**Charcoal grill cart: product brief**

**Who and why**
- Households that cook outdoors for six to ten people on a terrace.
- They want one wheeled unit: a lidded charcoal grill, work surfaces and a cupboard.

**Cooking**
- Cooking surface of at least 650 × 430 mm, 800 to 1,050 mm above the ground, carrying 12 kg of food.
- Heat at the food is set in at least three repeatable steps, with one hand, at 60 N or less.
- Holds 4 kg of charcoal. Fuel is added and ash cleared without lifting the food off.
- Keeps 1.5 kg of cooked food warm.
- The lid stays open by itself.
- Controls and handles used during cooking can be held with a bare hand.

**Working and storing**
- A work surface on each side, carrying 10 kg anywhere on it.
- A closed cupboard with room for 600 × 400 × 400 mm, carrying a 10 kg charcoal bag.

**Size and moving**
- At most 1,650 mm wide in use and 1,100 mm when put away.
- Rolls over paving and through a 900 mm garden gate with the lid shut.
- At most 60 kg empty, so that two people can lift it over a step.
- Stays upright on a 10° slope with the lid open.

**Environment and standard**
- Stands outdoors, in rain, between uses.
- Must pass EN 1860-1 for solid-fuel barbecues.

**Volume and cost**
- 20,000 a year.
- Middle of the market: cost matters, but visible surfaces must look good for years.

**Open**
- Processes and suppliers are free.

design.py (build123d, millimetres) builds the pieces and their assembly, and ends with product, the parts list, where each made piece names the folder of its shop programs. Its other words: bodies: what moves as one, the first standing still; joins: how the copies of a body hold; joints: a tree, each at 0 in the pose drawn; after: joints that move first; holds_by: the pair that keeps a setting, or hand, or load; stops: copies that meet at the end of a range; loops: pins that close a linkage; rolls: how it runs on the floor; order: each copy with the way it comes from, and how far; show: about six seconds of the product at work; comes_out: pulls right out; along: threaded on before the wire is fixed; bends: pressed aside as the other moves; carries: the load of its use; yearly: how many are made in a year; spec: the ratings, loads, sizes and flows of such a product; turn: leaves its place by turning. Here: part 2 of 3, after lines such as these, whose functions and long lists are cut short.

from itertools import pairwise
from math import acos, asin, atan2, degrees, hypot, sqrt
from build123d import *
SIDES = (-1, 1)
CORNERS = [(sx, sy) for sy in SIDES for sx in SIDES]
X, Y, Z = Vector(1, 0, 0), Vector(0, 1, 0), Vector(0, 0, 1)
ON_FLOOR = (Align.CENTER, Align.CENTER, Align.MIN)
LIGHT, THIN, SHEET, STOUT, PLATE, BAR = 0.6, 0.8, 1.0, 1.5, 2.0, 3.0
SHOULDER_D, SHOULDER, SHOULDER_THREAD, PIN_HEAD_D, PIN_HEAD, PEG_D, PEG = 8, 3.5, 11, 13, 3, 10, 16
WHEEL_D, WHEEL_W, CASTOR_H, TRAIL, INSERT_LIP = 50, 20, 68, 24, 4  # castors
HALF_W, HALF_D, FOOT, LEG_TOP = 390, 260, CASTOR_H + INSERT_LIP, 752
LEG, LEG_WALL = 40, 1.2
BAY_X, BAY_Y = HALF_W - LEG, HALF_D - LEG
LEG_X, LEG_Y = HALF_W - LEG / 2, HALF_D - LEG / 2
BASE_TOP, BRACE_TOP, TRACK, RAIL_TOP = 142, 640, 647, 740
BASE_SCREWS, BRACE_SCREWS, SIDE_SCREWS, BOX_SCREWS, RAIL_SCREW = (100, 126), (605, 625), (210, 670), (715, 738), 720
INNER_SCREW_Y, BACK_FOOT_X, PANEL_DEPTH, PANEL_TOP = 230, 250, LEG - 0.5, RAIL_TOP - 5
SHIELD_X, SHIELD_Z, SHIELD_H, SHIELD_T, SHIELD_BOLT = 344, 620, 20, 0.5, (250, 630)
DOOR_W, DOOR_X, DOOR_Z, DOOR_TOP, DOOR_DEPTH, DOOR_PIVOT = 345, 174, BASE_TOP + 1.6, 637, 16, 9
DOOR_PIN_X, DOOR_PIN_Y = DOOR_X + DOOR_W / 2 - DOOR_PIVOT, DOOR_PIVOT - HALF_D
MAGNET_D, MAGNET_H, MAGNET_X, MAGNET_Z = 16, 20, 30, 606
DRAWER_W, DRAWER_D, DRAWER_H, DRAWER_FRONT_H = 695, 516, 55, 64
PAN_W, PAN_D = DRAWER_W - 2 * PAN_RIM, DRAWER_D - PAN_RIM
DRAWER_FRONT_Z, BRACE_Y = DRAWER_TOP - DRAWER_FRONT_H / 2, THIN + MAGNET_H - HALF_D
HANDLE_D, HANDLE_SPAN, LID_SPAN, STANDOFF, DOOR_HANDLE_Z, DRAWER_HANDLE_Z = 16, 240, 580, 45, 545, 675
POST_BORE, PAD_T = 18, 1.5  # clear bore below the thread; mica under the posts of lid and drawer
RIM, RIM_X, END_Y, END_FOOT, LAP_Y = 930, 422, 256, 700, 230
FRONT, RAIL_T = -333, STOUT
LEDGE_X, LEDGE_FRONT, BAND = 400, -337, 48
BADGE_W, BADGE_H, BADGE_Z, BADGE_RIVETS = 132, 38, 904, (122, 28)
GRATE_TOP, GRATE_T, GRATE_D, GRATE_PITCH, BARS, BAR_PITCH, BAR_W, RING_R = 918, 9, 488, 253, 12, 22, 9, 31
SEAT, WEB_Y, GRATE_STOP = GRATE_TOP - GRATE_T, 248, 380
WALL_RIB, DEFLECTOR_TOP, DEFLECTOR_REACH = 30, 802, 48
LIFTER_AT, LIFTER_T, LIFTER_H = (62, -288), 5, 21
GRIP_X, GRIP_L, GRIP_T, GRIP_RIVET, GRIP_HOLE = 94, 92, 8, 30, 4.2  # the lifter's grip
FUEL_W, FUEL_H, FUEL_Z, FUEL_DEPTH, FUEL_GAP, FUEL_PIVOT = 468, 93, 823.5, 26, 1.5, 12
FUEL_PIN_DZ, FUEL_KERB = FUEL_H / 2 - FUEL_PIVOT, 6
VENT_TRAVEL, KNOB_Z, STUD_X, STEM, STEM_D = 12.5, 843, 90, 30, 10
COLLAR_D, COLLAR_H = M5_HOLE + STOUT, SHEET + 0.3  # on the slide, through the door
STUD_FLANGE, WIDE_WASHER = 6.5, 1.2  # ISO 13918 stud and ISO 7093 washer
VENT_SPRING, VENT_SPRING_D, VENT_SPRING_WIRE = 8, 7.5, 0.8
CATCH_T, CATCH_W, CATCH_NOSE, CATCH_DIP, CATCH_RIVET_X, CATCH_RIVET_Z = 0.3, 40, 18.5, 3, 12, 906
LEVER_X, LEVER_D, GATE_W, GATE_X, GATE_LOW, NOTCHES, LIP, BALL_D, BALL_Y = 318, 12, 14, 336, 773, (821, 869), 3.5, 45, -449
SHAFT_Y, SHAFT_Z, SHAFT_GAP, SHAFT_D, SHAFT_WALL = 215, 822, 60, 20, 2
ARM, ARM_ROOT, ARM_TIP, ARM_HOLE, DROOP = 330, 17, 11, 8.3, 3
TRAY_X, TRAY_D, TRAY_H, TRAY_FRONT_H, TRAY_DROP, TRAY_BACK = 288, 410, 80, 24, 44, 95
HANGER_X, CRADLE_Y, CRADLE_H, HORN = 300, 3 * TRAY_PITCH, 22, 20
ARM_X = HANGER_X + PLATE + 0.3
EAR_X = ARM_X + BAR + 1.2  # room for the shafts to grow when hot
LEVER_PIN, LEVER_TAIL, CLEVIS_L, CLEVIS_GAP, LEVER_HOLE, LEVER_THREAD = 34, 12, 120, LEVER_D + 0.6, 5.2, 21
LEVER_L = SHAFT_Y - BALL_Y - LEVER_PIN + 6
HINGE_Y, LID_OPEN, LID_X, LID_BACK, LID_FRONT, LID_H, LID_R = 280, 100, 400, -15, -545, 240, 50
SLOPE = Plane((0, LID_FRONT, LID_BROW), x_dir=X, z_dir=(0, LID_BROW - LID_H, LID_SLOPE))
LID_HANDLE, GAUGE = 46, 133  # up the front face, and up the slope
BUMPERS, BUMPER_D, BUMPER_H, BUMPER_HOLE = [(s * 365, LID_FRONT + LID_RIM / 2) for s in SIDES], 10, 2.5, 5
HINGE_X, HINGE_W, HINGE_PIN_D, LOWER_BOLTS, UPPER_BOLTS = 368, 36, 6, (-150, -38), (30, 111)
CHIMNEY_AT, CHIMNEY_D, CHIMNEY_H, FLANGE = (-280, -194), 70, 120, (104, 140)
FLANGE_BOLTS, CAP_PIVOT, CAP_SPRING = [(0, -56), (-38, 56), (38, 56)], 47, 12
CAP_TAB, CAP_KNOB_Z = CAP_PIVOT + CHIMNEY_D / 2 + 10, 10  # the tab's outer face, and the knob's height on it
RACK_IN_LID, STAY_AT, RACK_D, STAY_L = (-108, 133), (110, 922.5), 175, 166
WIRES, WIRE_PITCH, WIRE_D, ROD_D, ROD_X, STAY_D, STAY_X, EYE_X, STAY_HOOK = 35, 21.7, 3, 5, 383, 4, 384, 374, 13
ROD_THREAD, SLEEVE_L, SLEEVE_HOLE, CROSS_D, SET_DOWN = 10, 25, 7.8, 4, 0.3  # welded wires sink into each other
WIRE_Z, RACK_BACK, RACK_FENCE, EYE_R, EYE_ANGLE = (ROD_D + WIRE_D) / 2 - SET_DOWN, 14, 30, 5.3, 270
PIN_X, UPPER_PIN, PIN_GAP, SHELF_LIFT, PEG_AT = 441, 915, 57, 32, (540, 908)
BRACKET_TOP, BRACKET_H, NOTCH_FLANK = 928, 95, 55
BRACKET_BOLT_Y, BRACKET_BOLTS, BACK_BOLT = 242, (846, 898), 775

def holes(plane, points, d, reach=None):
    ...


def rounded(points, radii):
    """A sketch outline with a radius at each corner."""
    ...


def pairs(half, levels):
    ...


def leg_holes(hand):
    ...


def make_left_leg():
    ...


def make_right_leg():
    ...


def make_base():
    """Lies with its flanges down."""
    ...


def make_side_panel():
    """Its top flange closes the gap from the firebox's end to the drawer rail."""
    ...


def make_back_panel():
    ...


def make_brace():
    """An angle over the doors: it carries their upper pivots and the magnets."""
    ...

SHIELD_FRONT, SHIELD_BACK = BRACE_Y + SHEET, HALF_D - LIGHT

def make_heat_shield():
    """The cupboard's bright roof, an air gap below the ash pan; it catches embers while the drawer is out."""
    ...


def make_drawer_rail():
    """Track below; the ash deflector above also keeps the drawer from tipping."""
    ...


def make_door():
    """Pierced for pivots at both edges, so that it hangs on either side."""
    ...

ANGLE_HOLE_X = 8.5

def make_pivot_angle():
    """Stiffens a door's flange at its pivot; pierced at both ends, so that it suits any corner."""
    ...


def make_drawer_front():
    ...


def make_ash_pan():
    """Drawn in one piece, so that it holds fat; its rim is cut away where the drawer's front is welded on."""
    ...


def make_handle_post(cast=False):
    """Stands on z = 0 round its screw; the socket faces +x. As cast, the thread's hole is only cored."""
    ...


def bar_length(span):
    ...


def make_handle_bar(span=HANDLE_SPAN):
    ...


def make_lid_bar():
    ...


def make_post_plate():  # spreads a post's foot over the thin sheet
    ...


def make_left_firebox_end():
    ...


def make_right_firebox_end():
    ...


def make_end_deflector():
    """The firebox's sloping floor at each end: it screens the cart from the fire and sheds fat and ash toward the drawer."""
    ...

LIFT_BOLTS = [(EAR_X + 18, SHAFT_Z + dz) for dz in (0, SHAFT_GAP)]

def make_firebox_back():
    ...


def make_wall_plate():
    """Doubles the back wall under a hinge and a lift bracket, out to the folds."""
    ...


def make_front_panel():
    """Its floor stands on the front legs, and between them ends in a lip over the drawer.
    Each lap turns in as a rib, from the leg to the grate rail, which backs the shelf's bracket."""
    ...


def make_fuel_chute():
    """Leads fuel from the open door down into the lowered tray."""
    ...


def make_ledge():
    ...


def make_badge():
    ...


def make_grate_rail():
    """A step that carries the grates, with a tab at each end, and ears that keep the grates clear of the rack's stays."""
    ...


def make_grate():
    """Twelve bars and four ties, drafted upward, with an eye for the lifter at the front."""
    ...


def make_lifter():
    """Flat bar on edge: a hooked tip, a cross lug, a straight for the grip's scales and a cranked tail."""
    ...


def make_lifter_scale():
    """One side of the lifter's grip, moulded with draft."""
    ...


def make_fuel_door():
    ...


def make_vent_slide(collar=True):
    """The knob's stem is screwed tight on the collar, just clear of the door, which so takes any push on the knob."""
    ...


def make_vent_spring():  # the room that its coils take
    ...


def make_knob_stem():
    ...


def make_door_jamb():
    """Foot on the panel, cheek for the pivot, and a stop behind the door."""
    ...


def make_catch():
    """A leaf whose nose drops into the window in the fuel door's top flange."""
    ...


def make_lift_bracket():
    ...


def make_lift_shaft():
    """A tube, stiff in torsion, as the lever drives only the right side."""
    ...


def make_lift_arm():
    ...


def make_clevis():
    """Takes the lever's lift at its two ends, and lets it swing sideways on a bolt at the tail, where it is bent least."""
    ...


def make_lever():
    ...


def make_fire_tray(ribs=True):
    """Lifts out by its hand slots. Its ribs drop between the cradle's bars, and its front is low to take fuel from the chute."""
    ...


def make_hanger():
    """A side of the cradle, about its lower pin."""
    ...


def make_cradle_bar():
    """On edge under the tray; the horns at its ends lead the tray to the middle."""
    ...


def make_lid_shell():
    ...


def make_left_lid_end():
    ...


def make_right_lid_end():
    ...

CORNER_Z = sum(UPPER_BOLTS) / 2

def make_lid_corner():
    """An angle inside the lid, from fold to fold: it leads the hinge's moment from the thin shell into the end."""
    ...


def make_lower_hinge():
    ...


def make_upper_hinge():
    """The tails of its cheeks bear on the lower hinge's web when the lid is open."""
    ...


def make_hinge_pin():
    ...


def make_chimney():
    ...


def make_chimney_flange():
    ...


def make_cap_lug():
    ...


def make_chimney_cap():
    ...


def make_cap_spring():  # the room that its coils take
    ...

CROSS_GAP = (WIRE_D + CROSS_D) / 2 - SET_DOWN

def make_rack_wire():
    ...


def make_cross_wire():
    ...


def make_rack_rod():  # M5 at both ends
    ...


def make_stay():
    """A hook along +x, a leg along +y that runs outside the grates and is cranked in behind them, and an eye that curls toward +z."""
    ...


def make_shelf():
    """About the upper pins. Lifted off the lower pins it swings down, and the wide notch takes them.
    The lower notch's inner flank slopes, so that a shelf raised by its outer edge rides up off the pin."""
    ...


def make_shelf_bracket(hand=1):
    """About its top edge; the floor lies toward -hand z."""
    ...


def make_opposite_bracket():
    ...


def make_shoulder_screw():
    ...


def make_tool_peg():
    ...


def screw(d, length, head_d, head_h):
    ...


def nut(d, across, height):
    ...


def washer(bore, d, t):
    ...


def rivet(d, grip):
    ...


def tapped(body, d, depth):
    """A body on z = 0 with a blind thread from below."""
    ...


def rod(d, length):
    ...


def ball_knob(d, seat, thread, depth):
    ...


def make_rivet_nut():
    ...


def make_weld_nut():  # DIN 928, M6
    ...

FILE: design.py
def make_bumper():
    barb = Pos(0, 0, THIN) * Cone(BUMPER_HOLE / 2 + 0.6, 2, 4, align=ON_FLOOR)
    return Pos(0, 0, -BUMPER_H) * rod(BUMPER_D, BUMPER_H) + rod(BUMPER_HOLE, THIN) + barb


def make_sleeve_nut():
    return tapped(rod(7, SLEEVE_L) + Pos(0, 0, SLEEVE_L) * rod(13, 2), 5, 14)


def make_thermometer():
    return rod(60, 14) + Pos(0, 0, -9) * rod(10, 9) + Pos(0, 0, -45) * rod(4, 45)

def make_leg_insert():
    bore = LEG - 2 * LEG_WALL
    return tapped(extrude(RectangleRounded(LEG, LEG, 3), INSERT_LIP) + extrude(RectangleRounded(bore, bore, 2), 24), 10, 24)


def make_castor_stem():
    return rod(10, 20) + Pos(0, 0, -3) * rod(34, 3) + Pos(0, 0, -7) * rod(12, 4) + Pos(0, 0, -7) * rod(20, 1.5)


AXLE_DROP = CASTOR_H - WHEEL_D / 2


def make_castor_fork():
    with BuildPart() as fork:
        with BuildSketch(Plane.YZ):
            add(rounded([(-17, -3.1), (-17, -12), (TRAIL - 4, -AXLE_DROP - 9), (TRAIL + 10, -AXLE_DROP - 9), (TRAIL + 10, -3.1)], [0, 3, 6, 6, 3]))
        extrude(amount=WHEEL_W / 2 + 3, both=True)
        with Locations((0, 0, -5.4 - WHEEL_D)):
            Box(WHEEL_W + 1, 2 * WHEEL_D, WHEEL_D, align=ON_FLOOR, mode=Mode.SUBTRACT)
        holes(Plane.XY, [(0, 0)], 12.2)
        with Locations((0, TRAIL + 20, -4.6)):  # brake pedal
            Box(WHEEL_W - 2, 24, 1.6)
        with Locations((0, TRAIL, -AXLE_DROP)):
            Cylinder(3, WHEEL_W + 4, rotation=(0, 90, 0))
    return fork.part


def make_castor_wheel():
    return Rot(0, 90, 0) * Pos(0, 0, -WHEEL_W / 2) * washer(6.2, WHEEL_D, WHEEL_W)


# ---- Places
def at(point, up, along=None):
    return Location(Plane(point, x_dir=along, z_dir=up))


def behind(places, grip):
    """Where the nuts of these screws sit."""
    return [p * Pos(0, 0, -grip) * Rot(180, 0, 0) for p in places]


def posts(face, span):
    return [face * Rot(0, 0, turn) * Pos(-span / 2, 0, 0) for turn in (0, 180)]


def bar(face, span):
    return face * Pos(-bar_length(span) / 2, 0, STANDOFF) * Rot(0, 90, 0)


def lever_angle(edge, side):
    """The lever's slope when it touches an edge of the gate, from above (1) or below (-1)."""
    run, drop = SHAFT_Y - FRONT, SHAFT_Z - edge
    return degrees(atan2(drop, run) - side * asin(LEVER_D / 2 / hypot(run, drop)))


def link_angle(a, c, ab, bc):
    """The slope of the link from a that meets the link from c, on the upper side."""
    span = (c - a).length
    return degrees(atan2(c.Z - a.Z, c.Y - a.Y) + acos((ab ** 2 + span ** 2 - bc ** 2) / (2 * ab * span)))


LOW = lever_angle(GATE_LOW - GATE_W / 2, 1)
LIFT_RANGE = LOW - lever_angle(NOTCHES[-1] + LIP + GATE_W / 2, -1)
SHIFT = degrees(atan2(GATE_X - LEVER_X, SHAFT_Y - FRONT - LEVER_PIN))
LIFTS = [Pos(0, SHAFT_Y, SHAFT_Z + dz) * Rot(LOW + DROOP, 0, 0) for dz in (0, SHAFT_GAP)]
LEVER = LIFTS[0] * Rot(-DROOP, 0, 0) * Pos(LEVER_X, -LEVER_PIN, 0)
TRAY_PIN = (LIFTS[0] * Pos(0, -ARM, 0)).position
TRAY = Pos(TRAY_PIN + Vector(0, TRAY_BACK, -TRAY_DROP))

LID = Pos(0, HINGE_Y, RIM) * Rot(-LID_OPEN, 0, 0)
CHIMNEY = LID * Pos(*CHIMNEY_AT, LID_H - THIN)
CAP = CHIMNEY * Pos(0, CAP_PIVOT, CHIMNEY_H)
CAP_KNOB = CAP * at((0, -CAP_TAB, CAP_KNOB_Z), -Y, X)
GAUGE_AT = LID * Location(SLOPE) * Pos(0, GAUGE)
LID_GRIP = LID * at((0, LID_FRONT - PAD_T, LID_HANDLE), -Y, X)

STAY_FOOT, RACK_REAR = Vector(0, *STAY_AT), (LID * Pos(0, *RACK_IN_LID)).position
STAY_ANGLE = link_angle(STAY_FOOT, RACK_REAR, STAY_L, RACK_D)
RACK_FRONT = STAY_FOOT + (STAY_L * Y).rotate(Axis.X, STAY_ANGLE)
RACK = at(RACK_REAR, X.cross(RACK_REAR - RACK_FRONT), X)
STAYS = [Pos(STAY_FOOT + s * STAY_X * X) * Rot(STAY_ANGLE - s * degrees(asin(EYE_R / STAY_L)), 0, 0) * Rot(0, 90 - 90 * s, 0) for s in SIDES]

FUEL = at((0, FRONT, FUEL_Z), Y, -X)
GRIPS = [at((s * DOOR_X, -HALF_D, DOOR_HANDLE_Z), -Y, X) for s in SIDES] + [at((0, -HALF_D - PAD_T, DRAWER_HANDLE_Z), -Y, X)]
SHELVES = [Pos(s * PIN_X, 0, UPPER_PIN) * Rot(0, 0, 90 - 90 * s) for s in SIDES]
LEGS = {hand: [Rot(0, 0, turn) * Pos(hand * LEG_X, -LEG_Y, FOOT) for turn in (0, 180)] for hand in SIDES}
LEG_NUTS = [place * at(*hole) for hand in SIDES for place in LEGS[hand] for hole in leg_holes(hand)]
CASTORS = [Pos(sx * LEG_X, sy * LEG_Y, FOOT - INSERT_LIP) for sx, sy in CORNERS]
VENT_STUDS = [FUEL * Pos(s * STUD_X, KNOB_Z - FUEL_Z, SHEET) for s in SIDES]
VENT_KNOB = FUEL * Pos(-VENT_TRAVEL / 2, KNOB_Z - FUEL_Z, SHEET)
LIFTER = Pos(*LIFTER_AT, RIM + LIFTER_H / 2)
LIFTER_SCALES = [LIFTER * at((GRIP_X, y, 0), way * Y, X) for y, way in ((LIFTER_T, 1), (0, -1))]
LIFTER_RIVETS = [LIFTER * at((GRIP_X + s * GRIP_RIVET, LIFTER_T + GRIP_T, 0), Y) for s in SIDES]
HINGE_PINS = [at((s * (HINGE_X + HINGE_W / 2), HINGE_Y, RIM), s * X) for s in SIDES]

# Screws, each with its head toward +z of its place
BASE_FIX = [at((sx * (BAY_X - THIN), sy * LEG_Y, z), -sx * X) for sx, sy in CORNERS for z in BASE_SCREWS]
SIDE_FIX = [at((sx * LEG_X, sy * (BAY_Y - LIGHT), z), -sy * Y) for sx, sy in CORNERS for z in SIDE_SCREWS]
BACK_FIX = [at((s * (BAY_X - LIGHT), INNER_SCREW_Y, z), -s * X) for s in SIDES for z in BRACE_SCREWS]
FOOT_FIX = [at((s * BACK_FOOT_X, LEG_Y, BASE_TOP + LIGHT), Z) for s in SIDES]
BRACE_FIX = [at((s * (BAY_X - SHEET), -INNER_SCREW_Y, z), -s * X) for s in SIDES for z in BRACE_SCREWS]
RAIL_FIX = [at((sx * (BAY_X - SHEET), sy * INNER_SCREW_Y, RAIL_SCREW), -sx * X) for sx, sy in CORNERS]
BOX_FIX = [at((sx * (HALF_W + SHEET), sy * LEG_Y, z), sx * X) for sx, sy in CORNERS for z in BOX_SCREWS]
SHIELD_FIX = [at((x, y, z), way * Y) for y, way in ((BRACE_Y, -1), (HALF_D, 1)) for x, z in pairs(SHIELD_BOLT[0], SHIELD_BOLT[1:])]
SHIELD_NUTS = behind(SHIELD_FIX[:2], SHEET + SHIELD_T) + behind(SHIELD_FIX[2:], LIGHT + SHIELD_T)
MAGNET_FIX = [at((s * MAGNET_X, BRACE_Y + SHEET, MAGNET_Z), Y) for s in SIDES]
DOOR_PINS = [at((s * DOOR_PIN_X, DOOR_PIN_Y, z), way * Z) for s in SIDES for z, way in ((DOOR_Z, -1), (DOOR_TOP, 1))]
DOOR_NUTS = behind(DOOR_PINS, THIN + STOUT)
PIVOT_ANGLES = [at((s * (DOOR_PIN_X - ANGLE_HOLE_X), THIN - HALF_D, z + way * THIN), way * Z, way * X)
                for s in SIDES for z, way in ((DOOR_Z, 1), (DOOR_TOP, -1))]
POSTS = [p for face in GRIPS for p in posts(face, HANDLE_SPAN)] + posts(LID_GRIP, LID_SPAN)
POST_FIX = behind(POSTS[:4], THIN + STOUT) + behind(POSTS[4:6], PAD_T + THIN + LIGHT) + behind(POSTS[6:], PAD_T + THIN + STOUT)
BRACKETS = {hand: [at((s * (HALF_W + SHEET), -hand * s * (END_Y + PLATE), BRACKET_TOP), hand * Z, s * X) for s in SIDES] for hand in SIDES}
BRACKET_FIX = [at((sx * (HALF_W + SHEET + PLATE), sy * BRACKET_BOLT_Y, z), sx * X) for sx, sy in CORNERS for z in BRACKET_BOLTS]
WALL_FIX = [at((s * (HALF_W + SHEET), BRACKET_BOLT_Y, BACK_BOLT), s * X) for s in SIDES]
LIFT_FIX = [at((s * x, HALF_D, z), Y) for s in SIDES for x, z in LIFT_BOLTS]
LOWER_FIX = [at((x, HALF_D + PLATE, RIM + z), Y) for x, z in pairs(HINGE_X, LOWER_BOLTS)]
UPPER_FIX = [LID * at((x, LID_BACK + PLATE, z), Y) for x, z in pairs(HINGE_X, UPPER_BOLTS)]
FLANGE_FIX = [CHIMNEY * Pos(*p, THIN) for p in FLANGE_BOLTS]
TRAY_PINS = [at(TRAY_PIN + Vector(x, 0, z), x * X) for x, z in pairs(HANGER_X + PLATE, (0, SHAFT_GAP))]
FUEL_PINS = [at((s * FUEL_W / 2, FRONT + FUEL_PIVOT, FUEL_Z - FUEL_PIN_DZ), s * X) for s in SIDES]
SHELF_PINS = [at((sx * PIN_X, sy * (END_Y + PLATE), UPPER_PIN - dz), sy * Y) for sx in SIDES for sy in SIDES for dz in (0, PIN_GAP)]
PEGS = [at((sx * PEG_AT[0], sy * HALF_D, PEG_AT[1]), sy * Y) for sx in SIDES for sy in SIDES]
ROD_NUTS = [at(RACK_FRONT + s * (EYE_X + STAY_D / 2 + 0.5) * X, s * X) for s in SIDES]
SLEEVES = [at(RACK_REAR + s * (LID_X + 1 - SLEEVE_L) * X, s * X) for s in SIDES]
RETAINERS = [at(STAY_FOOT + s * (HALF_W + SHEET + 1) * X, s * X) for s in SIDES]

NUTS = {"Bracket nut": behind(BRACKET_FIX, PLATE + 2 * SHEET), "Lift nut": behind(LIFT_FIX, 2 * PLATE + SHEET),
        "Lower hinge nut": behind(LOWER_FIX, 2 * PLATE + SHEET), "Upper hinge nut": behind(UPPER_FIX, 2 * PLATE + THIN),
        "Flange nut": behind(FLANGE_FIX, THIN + SHEET), "Tray nut": behind(TRAY_PINS, PLATE),
        "Fuel door nut": behind(FUEL_PINS, SHEET + 1.6), "Shelf nut": behind(SHELF_PINS, PLATE), "Peg nut": behind(PEGS, SHEET + 1.6),
        "Back foot nut": behind(FOOT_FIX, LIGHT + THIN), "Wall nut": behind(WALL_FIX, 2 * SHEET)}


def copies(piece, places):
    return [place * piece for place in places]


if __name__ == "__main__":
    m5, m6_nut, shoulder = screw(5, 12, 9.5, 3.7), nut(6, 10, 6), make_shoulder_screw()
    m6_10, m6_12, m6_14 = (screw(6, length, 12, 4.6) for length in (10, 12, 14))
    m6_washer, wide_washer, half_turns = washer(6.4, 12, 1.6), washer(5.3, 15, WIDE_WASHER), [Rot(0, 0, 180), Rot(0, 0, 0)]
    assembly = Compound(children=[
        Pos(0, 0, BASE_TOP) * Rot(0, 180, 0) * make_base(),  # Base-1
        *copies(make_left_leg(), LEGS[-1]),  # Left leg
        *copies(make_right_leg(), LEGS[1]),  # Right leg
        *copies(make_rivet_nut(), LEG_NUTS),  # Rivet nut
        *copies(make_side_panel(), [turn * at((BAY_X + PANEL_DEPTH, 0, (PANEL_TOP + FOOT) / 2), -X, -Y) for turn in half_turns]),  # Side panel
        Pos(0, HALF_D, BASE_TOP) * make_back_panel(),  # Back panel-1
        Pos(0, BRACE_Y, BRACE_TOP) * make_brace(),  # Brace-1
        Pos(0, (SHIELD_FRONT + SHIELD_BACK) / 2, SHIELD_Z) * make_heat_shield(),  # Heat shield-1
        *copies(m5, SHIELD_FIX),  # Shield screw
        *copies(nut(5, 8, 5), SHIELD_NUTS),  # Shield nut
        *copies(make_drawer_rail(), [turn * Pos(BAY_X, 0, TRACK) for turn in half_turns]),  # Drawer rail
        *copies(m5, BASE_FIX),  # Base screw
        *copies(m5, SIDE_FIX),  # Side screw
        *copies(m5, BACK_FIX),  # Back screw
        *copies(m6_10, FOOT_FIX),  # Back foot screw
        *copies(m6_nut, NUTS["Back foot nut"]),  # Back foot nut
        *copies(m5, BRACE_FIX),  # Brace screw
        *copies(m5, RAIL_FIX),  # Rail screw
        *copies(m5, BOX_FIX),  # Firebox screw
        *copies(tapped(rod(MAGNET_D, MAGNET_H), 4, 7), behind(MAGNET_FIX, SHEET)),  # Magnet
        *copies(screw(4, 6, 8, 3.1), MAGNET_FIX),  # Magnet screw
        *copies(make_leg_insert(), CASTORS),  # Leg insert
        *copies(make_castor_stem(), CASTORS),  # Castor stem
        *copies(make_castor_fork(), CASTORS),  # Castor fork
        *copies(make_castor_wheel(), [p * Pos(0, TRAIL, -AXLE_DROP) for p in CASTORS]),  # Castor wheel
        *copies(make_door(), [at((s * DOOR_X, -HALF_D, (DOOR_TOP + DOOR_Z) / 2), Y, -X) for s in SIDES]),  # Door
        *copies(make_post_plate(), behind(POSTS[:4], THIN)),  # Door post plate
        *copies(washer(8.4, 16, 1.6), [Pos(s * DOOR_PIN_X, DOOR_PIN_Y, BASE_TOP) for s in SIDES]),  # Door washer
        *copies(shoulder, DOOR_PINS),  # Door pivot
        *copies(make_pivot_angle(), PIVOT_ANGLES),  # Pivot angle
        *copies(make_weld_nut(), DOOR_NUTS),  # Door nut
        at((0, -HALF_D, DRAWER_FRONT_Z), Y, -X) * make_drawer_front(),  # Drawer front-1

        Pos(0, PAN_D / 2 + THIN - HALF_D, TRACK) * make_ash_pan(),  # Ash pan-1
        *copies(make_handle_post(), POSTS),  # Handle post
        *copies(make_handle_bar(), [bar(face, HANDLE_SPAN) for face in GRIPS]),  # Handle bar
        *copies(screw(6, 45, 12, 4.6), POST_FIX),  # Handle screw
        Pos(-HALF_W, 0, RIM) * make_left_firebox_end(),  # Left firebox end-1
        Pos(HALF_W, 0, RIM) * make_right_firebox_end(),  # Right firebox end-1
        *copies(make_end_deflector(), [turn * Pos(HALF_W, 0, DEFLECTOR_TOP) for turn in half_turns]),  # End deflector
        Pos(0, HALF_D, RIM) * make_firebox_back(),  # Firebox back-1
        *copies(make_wall_plate(), [Pos(0, HALF_D - SHEET - PLATE / 2, RIM) * turn for turn in half_turns]),  # Wall plate
        *copies(m6_10, WALL_FIX),  # Wall screw
        *copies(m6_nut, NUTS["Wall nut"]),  # Wall nut
        Pos(0, FRONT, RIM) * make_front_panel(),  # Front panel-1
        make_fuel_chute(),  # Fuel chute-1
        Pos(0, LEDGE_FRONT, RIM) * make_ledge(),  # Ledge-1
        at((0, LEDGE_FRONT, BADGE_Z), -Y, X) * make_badge(),  # Badge-1
        *copies(rivet(2, 2), [at((sx * BADGE_RIVETS[0] / 2, LEDGE_FRONT - SHEET, BADGE_Z + sy * BADGE_RIVETS[1] / 2), -Y) for sx, sy in CORNERS]),  # Badge rivet
        Pos(0, -WEB_Y, RIM) * Rot(0, 0, 180) * make_grate_rail(),  # Front grate rail-1
        Pos(0, WEB_Y, RIM) * make_grate_rail(),  # Back grate rail-1
        *copies(make_grate(), [Pos(i * GRATE_PITCH, 0, SEAT) for i in (-1, 0, 1)]),  # Grate
        LIFTER * make_lifter(),  # Lifter-1
        *copies(make_lifter_scale(), LIFTER_SCALES),  # Lifter scale
        *copies(rivet(4, LIFTER_T + 2 * GRIP_T), LIFTER_RIVETS),  # Lifter rivet
        *copies(make_door_jamb(), [at((s * (FUEL_W / 2 + FUEL_GAP), FRONT + SHEET, FUEL_Z), s * Z, s * X) for s in SIDES]),  # Door jamb
        Pos(0, FRONT + SHEET, FUEL_Z + FUEL_H / 2) * make_catch(),  # Catch-1
        *copies(rivet(3, SHEET + CATCH_T), [at((s * CATCH_RIVET_X, FRONT, CATCH_RIVET_Z), -Y) for s in SIDES]),  # Catch rivet
        FUEL * make_fuel_door(),  # Fuel door-1
        *copies(shoulder, FUEL_PINS),  # Fuel door pivot
        *copies(m6_washer, behind(FUEL_PINS, SHEET)),  # Fuel door washer
        *copies(m6_nut, NUTS["Fuel door nut"]),  # Fuel door nut
        FUEL * Pos(0, 0, SHEET) * make_vent_slide(),  # Vent slide-1
        *copies(rod(5, 20) + rod(STUD_FLANGE, 0.8), VENT_STUDS),  # Vent stud
        *copies(wide_washer, [p * Pos(0, 0, STOUT) for p in VENT_STUDS]),  # Vent washer
        *copies(make_vent_spring(), [p * Pos(0, 0, STOUT + WIDE_WASHER) for p in VENT_STUDS]),  # Vent spring
        *copies(nut(5, 8, 5), [p * Pos(0, 0, STOUT + WIDE_WASHER + VENT_SPRING) for p in VENT_STUDS]),  # Vent nut
        VENT_KNOB * Pos(0, 0, STOUT) * wide_washer,  # Knob washer-1
        VENT_KNOB * Pos(0, 0, STOUT + WIDE_WASHER) * screw(5, 40, 9.5, 3.7),  # Knob screw-1
        VENT_KNOB * Rot(180, 0, 0) * Pos(0, 0, COLLAR_H) * make_knob_stem(),  # Knob stem-1
        VENT_KNOB * Rot(180, 0, 0) * Pos(0, 0, COLLAR_H + STEM) * ball_knob(20, 8, 5, 7.5),  # Vent knob-1
        *copies(make_lift_bracket(), [at((s * EAR_X, HALF_D - SHEET - PLATE, SHAFT_Z + SHAFT_GAP / 2), s * Z, s * X) for s in SIDES]),  # Lift bracket
        *copies(m6_14, LIFT_FIX),  # Lift screw
        *copies(m6_nut, NUTS["Lift nut"]),  # Lift nut
        *copies(make_lift_shaft(), LIFTS),  # Lift shaft
        *copies(make_lift_arm(), [p * Pos(s * (ARM_X + BAR / 2), 0, 0) for p in LIFTS for s in SIDES]),  # Lift arm
        LEVER * make_clevis(),  # Clevis-1
        LEVER * make_lever(),  # Lever-1
        LEVER * Pos(0, 0, CLEVIS_GAP / 2 + BAR) * screw(5, 25, 9.5, 3.7),  # Lever bolt-1
        LEVER * Rot(180, 0, 0) * Pos(0, 0, CLEVIS_GAP / 2 + BAR) * nut(5, 8, 5),  # Lever nut-1
        LEVER * at((0, LEVER_THREAD - LEVER_L, 0), -Y) * ball_knob(BALL_D, 19, LEVER_D, 22),  # Lever knob-1
        TRAY * make_fire_tray(),  # Fire tray-1
        *copies(make_hanger(), [Pos(TRAY_PIN + s * (HANGER_X + PLATE / 2) * X) for s in SIDES]),  # Hanger
        *copies(make_cradle_bar(), [TRAY * Pos(0, s * CRADLE_Y) for s in SIDES]),  # Cradle bar
        *copies(shoulder, TRAY_PINS),  # Tray pivot
        *copies(m6_nut, NUTS["Tray nut"]),  # Tray nut
        LID * make_lid_shell(),  # Lid shell-1
        LID * Pos(-LID_X, 0, 0) * make_left_lid_end(),  # Left lid end-1
        LID * Pos(LID_X, 0, 0) * make_right_lid_end(),  # Right lid end-1
        *copies(make_lid_corner(), [LID * at((s * (LID_X - THIN), LID_BACK - THIN, CORNER_Z), s * Z, -s * X) for s in SIDES]),  # Lid corner
        *copies(make_post_plate(), behind(POSTS[6:], PAD_T + THIN)),  # Lid post plate
        bar(LID_GRIP, LID_SPAN) * make_lid_bar(),  # Lid bar-1
        *copies(washer(6.4, 18, PAD_T), [p * Pos(0, 0, -PAD_T) for p in POSTS[4:]]),  # Handle pad
        *copies(make_bumper(), [LID * Pos(*p, THIN) for p in BUMPERS]),  # Bumper
        GAUGE_AT * make_thermometer(),  # Thermometer-1
        behind([GAUGE_AT], THIN)[0] * nut(10, 16, 5),  # Thermometer nut-1
        *copies(make_lower_hinge(), [Pos(s * HINGE_X, HINGE_Y, RIM) for s in SIDES]),  # Lower hinge
        *copies(make_upper_hinge(), [LID * Pos(s * HINGE_X, 0, 0) for s in SIDES]),  # Upper hinge
        *copies(m6_14, LOWER_FIX),  # Lower hinge screw
        *copies(m6_nut, NUTS["Lower hinge nut"]),  # Lower hinge nut
        *copies(m6_14, UPPER_FIX),  # Upper hinge screw
        *copies(m6_nut, NUTS["Upper hinge nut"]),  # Upper hinge nut
        *copies(make_hinge_pin(), HINGE_PINS),  # Hinge pin
        *copies(washer(5, 11, 0.7), behind(HINGE_PINS, HINGE_W + 0.825)),  # Hinge clip
        CHIMNEY * make_chimney_flange(),  # Chimney flange-1
        CHIMNEY * make_chimney(),  # Chimney-1
        *copies(m6_10, FLANGE_FIX),  # Flange screw
        *copies(m6_nut, NUTS["Flange nut"]),  # Flange nut
        CAP * make_cap_lug(),  # Cap lug-1
        CAP * Pos(0, 0, -PLATE) * rod(6, 25),  # Cap stud-1
        CAP * make_chimney_cap(),  # Chimney cap-1
        *copies(wide_washer, [CAP_KNOB, CAP_KNOB * Pos(0, 0, -SHEET - WIDE_WASHER)]),  # Cap knob washer
        CAP_KNOB * Pos(0, 0, -SHEET - WIDE_WASHER) * Rot(180, 0, 0) * screw(5, 40, 9.5, 3.7),  # Cap knob screw-1
        CAP_KNOB * Pos(0, 0, WIDE_WASHER) * make_knob_stem(),  # Cap knob stem-1
        CAP_KNOB * Pos(0, 0, WIDE_WASHER + STEM) * ball_knob(20, 8, 5, 7.5),  # Cap knob-1
        CAP * Pos(0, 0, SHEET) * make_cap_spring(),  # Cap spring-1
        CAP * Pos(0, 0, SHEET + CAP_SPRING) * m6_washer,  # Cap washer-1
        CAP * Pos(0, 0, SHEET + CAP_SPRING + 1.6) * m6_nut,  # Cap nut-1
        *copies(make_rack_rod(), [RACK, RACK * Pos(0, -RACK_D, 0)]),  # Rack rod

        *copies(make_cross_wire(), [RACK * Pos(0, 27 - RACK_D, WIRE_Z - CROSS_GAP), RACK * Pos(0, RACK_BACK + CROSS_GAP, RACK_FENCE - WIRE_D)]),  # Cross wire
        *copies(make_rack_wire(), [RACK * p for p in GridLocations(WIRE_PITCH, 0, WIRES, 1)]),  # Rack wire
        *copies(make_stay(), STAYS),  # Stay
        *copies(nut(5, 8, 5), ROD_NUTS),  # Stay nut
        *copies(make_sleeve_nut(), SLEEVES),  # Sleeve nut
        *copies(nut(5, 8, 2.5), behind(SLEEVES, 0)),  # Jam nut
        *copies(washer(STAY_D, 11.5, 1.3), RETAINERS),  # Stay retainer
        *copies(make_shelf_bracket(), BRACKETS[1]),  # Shelf bracket
        *copies(make_opposite_bracket(), BRACKETS[-1]),  # Opposite bracket
        *copies(m6_12, BRACKET_FIX),  # Bracket screw
        *copies(m6_nut, NUTS["Bracket nut"]),  # Bracket nut
        *copies(make_shelf(), SHELVES),  # Shelf
        *copies(shoulder, SHELF_PINS),  # Shelf pin
        *copies(m6_nut, NUTS["Shelf nut"]),  # Shelf nut
        *copies(make_tool_peg(), PEGS),  # Tool peg
        *copies(m6_washer, behind(PEGS, SHEET)),  # Peg washer
        *copies(m6_nut, NUTS["Peg nut"]),  # Peg nut
    ])


def each(name, count, first=1):
    return [f"{name}-{i}" for i in range(first, first + count)]


def made(material, finish, *names, **more):
    return {n: {"folder": n.lower().replace(" ", "_"), "material": material, "finish": finish, **more} for n in names}


def bought(what, *names, **more):
    return {n: {"bought": what, **more} for n in names}


def thread(d, pitch, start, end, male=False, axis=Z):
    return {"male": male, "d": d, "pitch": pitch, "from": axis * start, "to": axis * end}


def put(names, way, travel=60):
    return {"put": names.split(", ") if isinstance(names, str) else names, "from": way, "travel": travel}


def up(place):
    return Plane(place).z_dir


def fitted(name, places, travel=20, first=1, inside=False, rise=0):
    """One step for each copy, along the axis of its place; inside a box it is first lowered in near the middle."""
    def way_in(p):
        return [up(p) * travel] + [rise * Z] * (rise > 0) + [Vector(0, -p.position.Y / 2), Vector(-p.position.X / 4, 0), 900 * Z] * inside
    return [{"put": [f"{name}-{i}"], "path": way_in(p)} for i, p in enumerate(places, first)]


def bolted(name, screws, inside=False):
    return fitted(f"{name} screw", screws) + fitted(f"{name} nut", NUTS[f"{name} nut"], 70 if inside else 12, inside=inside)


def group(name, steps, way, travel):
    return [{"group": name, "steps": steps}, put(f"@{name}", way, travel)]


def handle(n, bar_name, face, *way_out):
    """A bar between its two posts, screwed on from behind."""
    along = Plane(face).x_dir
    steps = [{"put": [bar_name]}, put(f"Handle post-{2 * n - 1}", -along, 25), put(f"Handle post-{2 * n}", along, 25)]
    screws = [{"put": [c], "path": [-70 * up(face), *way_out]} for c in each("Handle screw", 2, 2 * n - 1)]
    return group(f"handle {n}", steps, up(face), 40) + screws


def into_lid(name, side=0):
    """In past the lid's rims, then onto its back wall."""
    return {"put": [name], "path": [-40 * LID_BACKWARD - side * 30 * X, -300 * LID_UP]}


def rocked_in(n, side):
    """A stay goes into its hole in the firebox aslant, and is rocked over the end of the rack's rod."""
    axis, angle = (RACK_FRONT - STAY_FOOT).cross(side * X).normalized(), 10
    return {"put": [f"Stay-{n}"], "turn": {"at": STAY_FOOT + side * HALF_W * X, "axis": axis, "angle": angle},
            "path": [(-9 * side * X).rotate(Axis((0, 0, 0), axis), angle), 30 * Z, -300 * Y]}


def hinge(name, on, moves, point, axis, travel=None, **more):
    return {"name": name, "type": "hinge", "on": on, "moves": moves, "at": point, "axis": axis, **({"range": travel} if travel else {}), **more}


def door_body(n):
    return [f"Door-{n}", f"Handle bar-{n}", *[c for k in ("Door pivot", "Pivot angle", "Door nut", "Door post plate", "Handle post", "Handle screw")
                                            for c in each(k, 2, 2 * n - 1)]]


STAINLESS, CASTOR = "brushed stainless steel", "swivel castor 50 with brake, M10 stem, 40 kg"
A2 = {"material": "stainless steel 304", "finish": STAINLESS}
LEG_NAMES, PER_LEG = each("Left leg", 2) + each("Right leg", 2), len(leg_holes(1))
LID_UP, LID_BACKWARD = up(LID), Plane(LID).y_dir
DOOR_OPEN = 111.5
LID_SHUT = LID_OPEN - degrees(atan2(BUMPER_H - THIN, -BUMPERS[0][1] - BUMPER_D / 2))
FUEL_OPEN = 2 * degrees(atan2(FUEL_PIVOT + FUEL_GAP, FUEL_PIVOT))
RAISED = (NOTCHES[-1] - GATE_LOW) / (NOTCHES[-1] + LIP - GATE_LOW + 2) * LIFT_RANGE

product = {
    "name": "Charcoal grill cart",
    "yearly": 20000,
    "pieces": {
        **made("mild steel S235", "#24292b paint", "Left leg", "Right leg"),
        **made("steel DC01", "#24292b paint", "Base", "Side panel", "Back panel", "Brace", "Drawer rail", "Door", "Door post plate", "Pivot angle",
               "Drawer front", "Ash pan"),
        **made("aluminium A380", "nickel", "Handle post", threads=[thread(6, 1, POST_BORE, 36)]),
        **made("stainless steel 304", STAINLESS, "Handle bar", "Lid bar"),
        **made("stainless steel 430", STAINLESS, "Left firebox end", "Right firebox end", "Front panel", "Ledge", "Front grate rail",
               "Door jamb", "Fuel door", "Vent slide", "Shelf", "Shelf bracket", "Opposite bracket", "Lower hinge", "Upper hinge"),
        **made("stainless steel 430", "stainless steel", "Fire tray", "Fuel chute", "End deflector"),
        **made("galvanised steel DX51D", "zinc steel", "Heat shield"),
        **made("aluminium 5052-H32", "black paint", "Badge"),
        **made("stainless spring steel 301", STAINLESS, "Catch", flexible=True),
        **made("cast iron", "#484440 paint", "Grate"),
        **made("mild steel S235", "#484440 paint", "Lifter", "Lift bracket", "Lift shaft", "Lift arm", "Hanger", "Cradle bar"),
        **made("stainless steel 304", "#484440 paint", "Knob stem", "Cap knob stem", folder="knob_stem"),
        **made("bakelite", "black plastic", "Lifter scale"),
        **made("structural steel S355", "#484440 paint", "Clevis"),
        **made("structural steel S355", "#484440 paint", "Lever", threads=[thread(LEVER_D, 1.75, LEVER_THREAD - LEVER_L, -LEVER_L, True, Y)]),
        **made("steel DC01", "#1a1718 paint", "Firebox back", "Wall plate", "Back grate rail", "Lid shell", "Left lid end", "Right lid end",
               "Lid corner", "Lid post plate", "Chimney flange", "Cap lug", "Chimney cap"),
        **made("mild steel S235", "#1a1718 paint", "Chimney"),
        **made("stainless steel 304", STAINLESS, "Cap spring", "Vent spring", "Hinge pin"),
        **made("mild steel S235", "#484440 paint", "Rack wire", "Cross wire", "Stay"),
        **made("mild steel S235", "#484440 paint", "Rack rod", threads=[thread(ROD_D, 0.8, s * ROD_X, s * (ROD_X - ROD_THREAD), True, X) for s in SIDES]),

        **made("stainless steel 304", STAINLESS, "Door pivot", "Fuel door pivot", "Tray pivot", "Shelf pin", folder="shoulder_screw",
               threads=[thread(6, 1, 0, -SHOULDER_THREAD, True)]),
        **made("stainless steel 304", STAINLESS, "Tool peg", threads=[thread(6, 1, 0, -SHOULDER_THREAD, True)]),
        **bought("flush-head rivet nut M5, hole 7, grip 0.5 to 2", "Rivet nut", **A2, threads=[thread(5, 0.8, -3.5, -10)]),
        **bought("ISO7045 M5x12", "Base screw", "Side screw", "Back screw", "Brace screw", "Rail screw", "Shield screw", "Firebox screw", **A2),
        **bought("ISO7045 M6x10", "Flange screw", "Back foot screw", "Wall screw", **A2),
        **bought("ISO7045 M6x12", "Bracket screw", **A2),
        **bought("ISO7045 M6x14", "Lift screw", "Lower hinge screw", "Upper hinge screw", **A2),
        **bought("ISO 7042 M6 all-metal lock nut", *NUTS, "Cap nut", **A2, threads=[thread(6, 1, 0, 6)]),
        **bought("DIN 928 M6 square weld nut", "Door nut", material="steel", finish="#24292b paint", threads=[thread(6, 1, 0, 5)]),
        **bought("ISO 7042 M5 all-metal lock nut", "Shield nut", **A2, threads=[thread(5, 0.8, 0, 5)]),
        **bought("ISO7045 M6x45", "Handle screw", **A2),
        **bought("ISO7045 M4x6", "Magnet screw", **A2),
        **bought("ISO7045 M5x40", "Knob screw", "Cap knob screw", **A2),
        **bought("ISO7045 M5x25", "Lever bolt", **A2),
        # These and the cap nut are set, not drawn tight, and stay by their own locking
        **bought("ISO 7042 M5 all-metal lock nut", "Vent nut", "Lever nut", "Stay nut", **A2, threads=[thread(5, 0.8, 0, 5)]),
        **bought("ISO7089 M6", "Fuel door washer", "Peg washer", "Cap washer", **A2),
        **bought("ISO7089 M8", "Door washer", **A2),
        **bought("mica washer 6.4 x 18 x 1.5, 500 C", "Handle pad", material="mica", finish="mica", grams=1),
        **bought("ISO 7093 M5 wide washer", "Vent washer", "Knob washer", "Cap knob washer", **A2),
        **bought("push-in bumper 10 x 2.5 for a 5 hole, 300 C", "Bumper", material="silicone", finish="black rubber"),
        **bought("ISO4035 M5", "Jam nut", **A2),
        **bought("push-on retaining clip for 4 mm rod", "Stay retainer", **A2),
        **bought("DIN6799 5", "Hinge clip", **A2),
        **bought("STUD M6x25", "Cap stud", **A2),
        **bought("ISO4035 M10", "Thermometer nut", **A2),
        **bought("RIVET 2x2", "Badge rivet", **A2),
        **bought("RIVET 3x1.3", "Catch rivet", **A2),
        **bought("RIVET 4x21", "Lifter rivet", **A2),
        **bought("ISO 13918 weld stud M5 x 20", "Vent stud", **A2, threads=[thread(5, 0.8, 1.5, 20, True)]),
        **bought("sleeve nut M5 x 25", "Sleeve nut", **A2, threads=[thread(5, 0.8, 0, 14)]),
        **bought("AlNiCo deep pot magnet 16 x 20, M4, 450 C", "Magnet", material="steel", finish="zinc steel", threads=[thread(4, 0.7, 0, 7)]),
        **bought("DIN 319 E ball knob 20, M5 steel bush", "Vent knob", "Cap knob", material="bakelite", finish="black plastic", threads=[thread(5, 0.8, 0, 7.5)]),
        **bought("phenolic ball knob 45, M12 steel bush", "Lever knob", material="bakelite", finish="#484440 plastic", threads=[thread(LEVER_D, 1.75, 0, 22)]),
        **bought("bimetal dial thermometer 60, M10, 400 C", "Thermometer", **A2, grams=55, threads=[thread(10, 1.5, 0, -9, True)]),
        **bought("threaded insert for square tube 40, M10", "Leg insert", material="PA6", finish="black plastic", grams=28, threads=[thread(10, 1.5, 0, 24)]),
        **bought(CASTOR, "Castor stem", material="steel", finish="zinc steel", threads=[thread(10, 1.5, 0, 20, True)]),
        **bought(CASTOR, "Castor fork", material="steel", finish="zinc steel"),
        **bought(CASTOR, "Castor wheel", material="PP", finish="black plastic"),
    },
    "bodies": {
        "cart": ["Base-1"],
        "left door": door_body(1),
        "right door": door_body(2),
        "drawer": ["Ash pan-1", "Drawer front-1", "Handle bar-3", *each("Handle post", 2, 5), *each("Handle screw", 2, 5), *each("Handle pad", 2)],
        "fuel door": ["Fuel door-1", *[c for k in ("Fuel door pivot", "Fuel door washer", "Fuel door nut", "Vent stud", "Vent washer", "Vent spring", "Vent nut") for c in each(k, 2)]],
        "vent": ["Vent slide-1", "Knob washer-1", "Knob screw-1", "Knob stem-1", "Vent knob-1"],
        "lower arms": ["Lift shaft-1", *each("Lift arm", 2), "Clevis-1", "Lever bolt-1", "Lever nut-1"],
        "upper arms": ["Lift shaft-2", *each("Lift arm", 2, 3)],
        "lever": ["Lever-1", "Lever knob-1"],
        "tray": ["Fire tray-1", *each("Hanger", 2), *each("Cradle bar", 2), *each("Tray pivot", 4), *each("Tray nut", 4)],
        "lid": ["Lid shell-1", "Left lid end-1", "Right lid end-1", "Lid bar-1", *each("Handle post", 2, 7), *each("Handle screw", 2, 7), *each("Handle pad", 2, 3),
                "Thermometer-1", "Thermometer nut-1", *each("Upper hinge", 2), *each("Upper hinge screw", 4), *each("Upper hinge nut", 4), "Chimney-1",
                "Chimney flange-1", *each("Flange screw", 3), *each("Flange nut", 3), "Cap lug-1", "Cap stud-1", "Cap spring-1", "Cap washer-1", "Cap nut-1",
                *each("Lid corner", 2), *each("Lid post plate", 2), *each("Bumper", 2)],
        "cap": ["Chimney cap-1", *each("Cap knob washer", 2), "Cap knob screw-1", "Cap knob stem-1", "Cap knob-1"],
        "rack": [*each("Rack rod", 2), *each("Cross wire", 2), *each("Rack wire", WIRES), *each("Stay nut", 2), *each("Sleeve nut", 2), *each("Jam nut", 2)],
        "left stay": ["Stay-1", "Stay retainer-1"],
        "right stay": ["Stay-2", "Stay retainer-2"],
        "left shelf": ["Shelf-1", *each("Tool peg", 2), *each("Peg washer", 2), *each("Peg nut", 2)],
        "right shelf": ["Shelf-2", *each("Tool peg", 2, 3), *each("Peg washer", 2, 3), *each("Peg nut", 2, 3)],
        **{f"fork {i}": [f"Castor fork-{i}"] for i in range(1, 5)},
        **{f"wheel {i}": [f"Castor wheel-{i}"] for i in range(1, 5)},
    },
    "joins": [
        # Spot welds
        *[["Front panel-1", b, "weld"] for b in ("Left firebox end-1", "Right firebox end-1", "Ledge-1", "Front grate rail-1", "Fuel chute-1", *each("Door jamb", 2))],
        ["Left firebox end-1", "End deflector-1", "weld"], ["Right firebox end-1", "End deflector-2", "weld"],
        *[["Firebox back-1", b, "weld"] for b in ("Back grate rail-1", *each("Wall plate", 2))],
        *[[f"Door-{n}", b, "weld"] for n in (1, 2) for k in ("Door post plate", "Pivot angle") for b in each(k, 2, 2 * n - 1)],
        *[["Lid shell-1", b, "weld"] for b in ("Left lid end-1", "Right lid end-1", *each("Lid corner", 2), *each("Lid post plate", 2))],
        ["Left lid end-1", "Lid corner-1", "weld"], ["Right lid end-1", "Lid corner-2", "weld"],
        ["Ash pan-1", "Drawer front-1", "weld"],
        # Cross-wire, projection and stud welds
        *[[a, b, "weld"] for a, b in zip(each("Pivot angle", 4), each("Door nut", 4))],
        *[[a, b, "weld"] for a in each("Rack wire", WIRES) for b in each("Rack rod", 2) + each("Cross wire", 2)],
        *[["Fuel door-1", b, "weld"] for b in each("Vent stud", 2)],
        # Arc welds
        *[[f"Lift shaft-{n}", b, "weld"] for n in (1, 2) for b in each("Lift arm", 2, 2 * n - 1)],
        ["Lift arm-2", "Clevis-1", "weld"],
        *[[a, b, "weld"] for a in each("Hanger", 2) for b in each("Cradle bar", 2)],
        *[["Chimney-1", b, "weld"] for b in ("Chimney flange-1", "Cap lug-1")],
        *[[b, leg, "crimp"] for i, leg in enumerate(LEG_NAMES) for b in each("Rivet nut", PER_LEG, i * PER_LEG + 1)],
        ["Cap stud-1", "Cap lug-1", "press"],
        *[[a, b, "press"] for a, b in zip(each("Leg insert", 4), ("Left leg-1", "Right leg-1", "Right leg-2", "Left leg-2"))],
        *[[f"Stay retainer-{n}", f"Stay-{n}", "clamp"] for n in (1, 2)],
        *[[a, b, "rests"] for a in each("Grate", 3) for b in ("Front grate rail-1", "Back grate rail-1")],
        *[["Fire tray-1", b, "rests"] for b in each("Cradle bar", 2)],
        ["Lifter-1", "Ledge-1", "rests"],
        *[[b, "Lid shell-1", "snap"] for b in each("Bumper", 2)],
    ],
    "joints": [
        # Open, the lid leans on its stops 40 degrees past balance; the hand holds it only on the way
        hinge("lid", "cart", "lid", LID.position, X, [0, LID_SHUT], holds_by="hand"),
        # Rack, stays, upper arms and tray have no range of their own: the loops lead them
        hinge("rack", "lid", "rack", RACK_REAR, X),
        *[hinge(name, "cart", name, STAY_FOOT + s * HALF_W * X, X) for name, s in zip(("left stay", "right stay"), SIDES)],
        hinge("cap", "lid", "cap", CAP.position, LID_UP, holds_by=["Cap spring-1", "Chimney cap-1"]),
        hinge("lift", "cart", "lower arms", LIFTS[0].position, -X, [0, LIFT_RANGE], after={"shift": SHIFT}, holds_by=["Lever-1", "Front panel-1"]),
        # In a notch the tray's weight keeps the lever behind the lip; the hand holds it only out in the slot
        hinge("shift", "lower arms", "lever", LEVER.position, up(LEVER), [0, SHIFT], holds_by="hand"),
        hinge("upper arms", "cart", "upper arms", LIFTS[1].position, -X),
        hinge("tray", "lower arms", "tray", TRAY_PIN, X),
        hinge("fuel door", "cart", "fuel door", FUEL_PINS[0].position, X, [0, FUEL_OPEN], holds_by=["Catch-1", "Fuel door-1"]),
        # Nothing is gasketed: shut, the vent and the cap only throttle the fire, as the gate and the smoke slot stay open
        {"name": "vent", "type": "slide", "on": "fuel door", "moves": "vent", "at": VENT_KNOB.position, "axis": -X, "range": [0, VENT_TRAVEL],
         "holds_by": ["Vent washer-1", "Vent slide-1"]},
        {"name": "drawer", "type": "slide", "on": "cart", "moves": "drawer", "at": [0, 0, TRACK], "axis": -Y, "range": [0, DRAWER_D], "comes_out": True},
        *[hinge(name, "cart", name, [s * DOOR_PIN_X, DOOR_PIN_Y, DOOR_Z], s * Z, [0, DOOR_OPEN]) for name, s in zip(("left door", "right door"), SIDES)],
        # Down, the shelf is held level by both pins, the lower one in its notch; lifted, only the hand holds it
        *[{"name": name, "type": "turn-slide", "on": "cart", "moves": name, "at": [s * PIN_X, 0, UPPER_PIN - SHELF_LIFT], "axis": Z, "about": s * Y,
           "range": {"slide": [0, SHELF_LIFT], "turn": [0, 90]}, "after": {f"{name}.slide": SHELF_LIFT}, "holds_by": [f"Shelf-{n}", f"Shelf pin-{4 * n - 2}"]}
          for n, name, s in ((1, "left shelf", -1), (2, "right shelf", 1))],
        *[hinge(f"swivel {i}", "cart", f"fork {i}", p.position, Z) for i, p in enumerate(CASTORS, 1)],
        *[hinge(f"wheel {i}", f"fork {i}", f"wheel {i}", p.position + Vector(0, TRAIL, -AXLE_DROP), X) for i, p in enumerate(CASTORS, 1)],
    ],
    "loops": [
        {"between": ["upper arms", "tray"], "at": TRAY_PIN + SHAFT_GAP * Z, "axis": X},
        *[{"between": [name, "rack"], "at": RACK_FRONT + s * EYE_X * X, "axis": X} for name, s in zip(("left stay", "right stay"), SIDES)],
    ],
    "stops": [
        {"joint": "lid", "at": 0, "between": ["Upper hinge-1", "Lower hinge-1"]},
        {"joint": "lid", "at": LID_SHUT, "between": ["Bumper-1", "Front grate rail-1"]},
        *[{"joint": "lift", "at": end, "between": ["Lever-1", "Front panel-1"]} for end in (0, LIFT_RANGE)],
        {"joint": "fuel door", "at": 0, "between": ["Fuel door-1", "Door jamb-1"]},
        {"joint": "fuel door", "at": FUEL_OPEN, "between": ["Fuel door-1", "Front panel-1"]},
        *[{"joint": "vent", "at": end, "between": ["Vent slide-1", "Vent stud-1"]} for end in (0, VENT_TRAVEL)],
        *[{"joint": f"{name}.{move}", "at": end, "between": [f"Shelf-{n}", f"Shelf pin-{4 * n - pin}"]}
          for n, name in ((1, "left shelf"), (2, "right shelf")) for move, end, pin in (("slide", 0, 3), ("slide", SHELF_LIFT, 3), ("turn", 90, 2))],
        {"joint": "drawer", "at": 0, "between": ["Drawer front-1", "Drawer rail-1"]},
        *[{"joint": f"{side.lower()} door", "at": end, "between": [f"Door-{n}", stop]}
          for n, side in ((1, "Left"), (2, "Right")) for end, stop in ((0, f"Magnet-{n}"), (DOOR_OPEN, f"{side} leg-1"))],
    ],
    "bends": [["Catch-1", "Fuel door-1"]],
    "rolls": {"along": Y, "wheels": [[f"wheel {i}", f"Castor wheel-{i}"] for i in range(1, 5)]},
    "order": [
        {"put": ["Base-1"]},
        *[step for i, (leg, way) in enumerate(zip(LEG_NAMES, (-X, X, X, -X))) for step in group(f"leg {i + 1}", [
            {"put": [leg]}, *fitted("Rivet nut", LEG_NUTS[i * PER_LEG:(i + 1) * PER_LEG], 20, i * PER_LEG + 1)], way, 60)],
        *fitted("Base screw", BASE_FIX),
        put(each("Leg insert", 4), -Z),
        *[put([f"Castor {part}-{i}" for part in ("stem", "fork", "wheel")], -Z) for i in range(1, 5)],
        put("Side panel-1", -X), put("Side panel-2", X), *fitted("Side screw", SIDE_FIX, inside=True),
        put("Brace-1", -Y), *fitted("Brace screw", BRACE_FIX),
        put("Back panel-1", Y), *fitted("Back screw", BACK_FIX), *bolted("Back foot", FOOT_FIX),

        {"put": ["Heat shield-1"], "path": [-60 * Z, -600 * Y]}, *fitted("Shield screw", SHIELD_FIX), *fitted("Shield nut", SHIELD_NUTS, 14, inside=True),
        put(each("Magnet", 2), -Y), *fitted("Magnet screw", MAGNET_FIX),
        put(each("Door washer", 2), Z, 20),
        *[step for n in (1, 2) for step in group(f"door {n}", [
            {"put": [f"Door-{n}"]}, put(each("Door post plate", 2, 2 * n - 1), Y),
            *[s for i in (2 * n - 1, 2 * n) for s in group(f"pivot angle {i}", [{"put": [f"Pivot angle-{i}"]}, put(f"Door nut-{i}", Y)], Y, 60)],
            *handle(n, f"Handle bar-{n}", GRIPS[n - 1])], -Y, 80)],
        *fitted("Door pivot", DOOR_PINS),
        put(each("Drawer rail", 2), Z, 130), *fitted("Rail screw", RAIL_FIX),
        *group("firebox", [
            {"put": ["Front panel-1"]}, put(each("Door jamb", 2), Y, 120), put("Fuel chute-1", Y, 120), put("Front grate rail-1", Y),
            put("Catch-1", Y, 120), put(each("Catch rivet", 2), -Y, 10),
            *group("ledge", [{"put": ["Ledge-1"]}, put("Badge-1", -Y), put(each("Badge rivet", 4), -Y, 10)], Z, 70),
            *[step for n, side, way in ((1, "Left", -X), (2, "Right", X)) for step in group(f"end {n}", [
                {"put": [f"{side} firebox end-1"]}, put(f"End deflector-{n}", -way)], way, 100)],
            *group("back", [{"put": ["Firebox back-1"]}, put(each("Wall plate", 2), -Y), put("Back grate rail-1", Z),
                            put(each("Lower hinge", 2), Y), *bolted("Lower hinge", LOWER_FIX)], Y, 60),
            put(each("Shelf bracket", 2) + each("Opposite bracket", 2), -Z, 250), *bolted("Bracket", BRACKET_FIX, True), *bolted("Wall", WALL_FIX, True),
            *group("fuel door", [
                {"put": ["Fuel door-1"]}, put(each("Vent stud", 2), Y), put("Vent slide-1", Y),
                *[put(each(name, 2), Y) for name in ("Vent washer", "Vent spring", "Vent nut")],
                put("Knob washer-1", Y), put("Knob screw-1", Y), put("Knob stem-1", -Y), put("Vent knob-1", -Y)], -Y, 60),
            *fitted("Fuel door pivot", FUEL_PINS, inside=True, rise=6),
            *[step for name in ("Fuel door washer", "Fuel door nut") for step in fitted(name, NUTS["Fuel door nut"], 14, inside=True, rise=6)],
            {"group": "lift", "steps": [
                {"put": ["Hanger-1"]}, put(each("Cradle bar", 2), X), put("Hanger-2", X),
                *group("lower arms", [{"put": ["Lift shaft-1"]}, put("Lift arm-1", -X), put("Lift arm-2", X), put("Clevis-1", X)], Z, 120),
                *group("upper arms", [{"put": ["Lift shaft-2"]}, put("Lift arm-3", -X), put("Lift arm-4", X)], Z, 80),
                *fitted("Tray pivot", TRAY_PINS), *fitted("Tray nut", NUTS["Tray nut"], 12), put("Lift bracket-1", -X), put("Lift bracket-2", X)]},
            {"put": ["@lift"], "path": [-32 * Y, 220 * Z]}, *fitted("Lift screw", LIFT_FIX),
            *[{"put": [c], "path": [-12 * Y, Vector(p.position.X / 10, 0), -40 * Y, 200 * Z]} for c, p in zip(each("Lift nut", 4), LIFT_FIX)],
            put("Lever-1", -Plane(LEVER).y_dir, 560), put("Lever bolt-1", up(LEVER), 30), put("Lever nut-1", -up(LEVER), 12), put("Lever knob-1", -Plane(LEVER).y_dir)], Z, 100),
        *fitted("Firebox screw", BOX_FIX),
        *group("lid", [
            {"put": ["Lid shell-1"]}, put("Left lid end-1", -X), put("Right lid end-1", X),
            *[into_lid(f"Lid corner-{n}", s) for n, s in enumerate(SIDES, 1)], put(each("Lid post plate", 2), -up(LID_GRIP), 20),
            *group("chimney", [{"put": ["Chimney-1"]}, put("Chimney flange-1", -LID_UP), put("Cap lug-1", LID_BACKWARD), put("Cap stud-1", -LID_UP, 30)], -LID_UP, 400),
            *bolted("Flange", FLANGE_FIX), *group("chimney cap", [
                {"put": ["Chimney cap-1"]}, put("Cap knob washer-2", LID_BACKWARD), put("Cap knob screw-1", LID_BACKWARD),
                *[put(name, -LID_BACKWARD) for name in ("Cap knob washer-1", "Cap knob stem-1", "Cap knob-1")]], LID_UP, 60), put("Cap spring-1", LID_UP), put("Cap washer-1", LID_UP), put("Cap nut-1", LID_UP),
            put(each("Handle pad", 2, 3), up(LID_GRIP)), *handle(4, "Lid bar-1", LID_GRIP, -300 * LID_UP),
            put(each("Bumper", 2), -LID_UP, 20), put("Thermometer-1", up(GAUGE_AT)), put("Thermometer nut-1", -up(GAUGE_AT)),
            put(each("Upper hinge", 2), LID_BACKWARD), *fitted("Upper hinge screw", UPPER_FIX), *map(into_lid, each("Upper hinge nut", 4))], Z, 100),
        *fitted("Hinge pin", HINGE_PINS, 50), put(each("Hinge clip", 2), -Z, 30),
        {"group": "rack", "steps": [{"put": ["Rack rod-1"]}, put(each("Rack wire", WIRES), up(RACK)), put("Rack rod-2, Cross wire-1", -up(RACK)), put("Cross wire-2", Y),
                                   *fitted("Jam nut", SLEEVES)]},
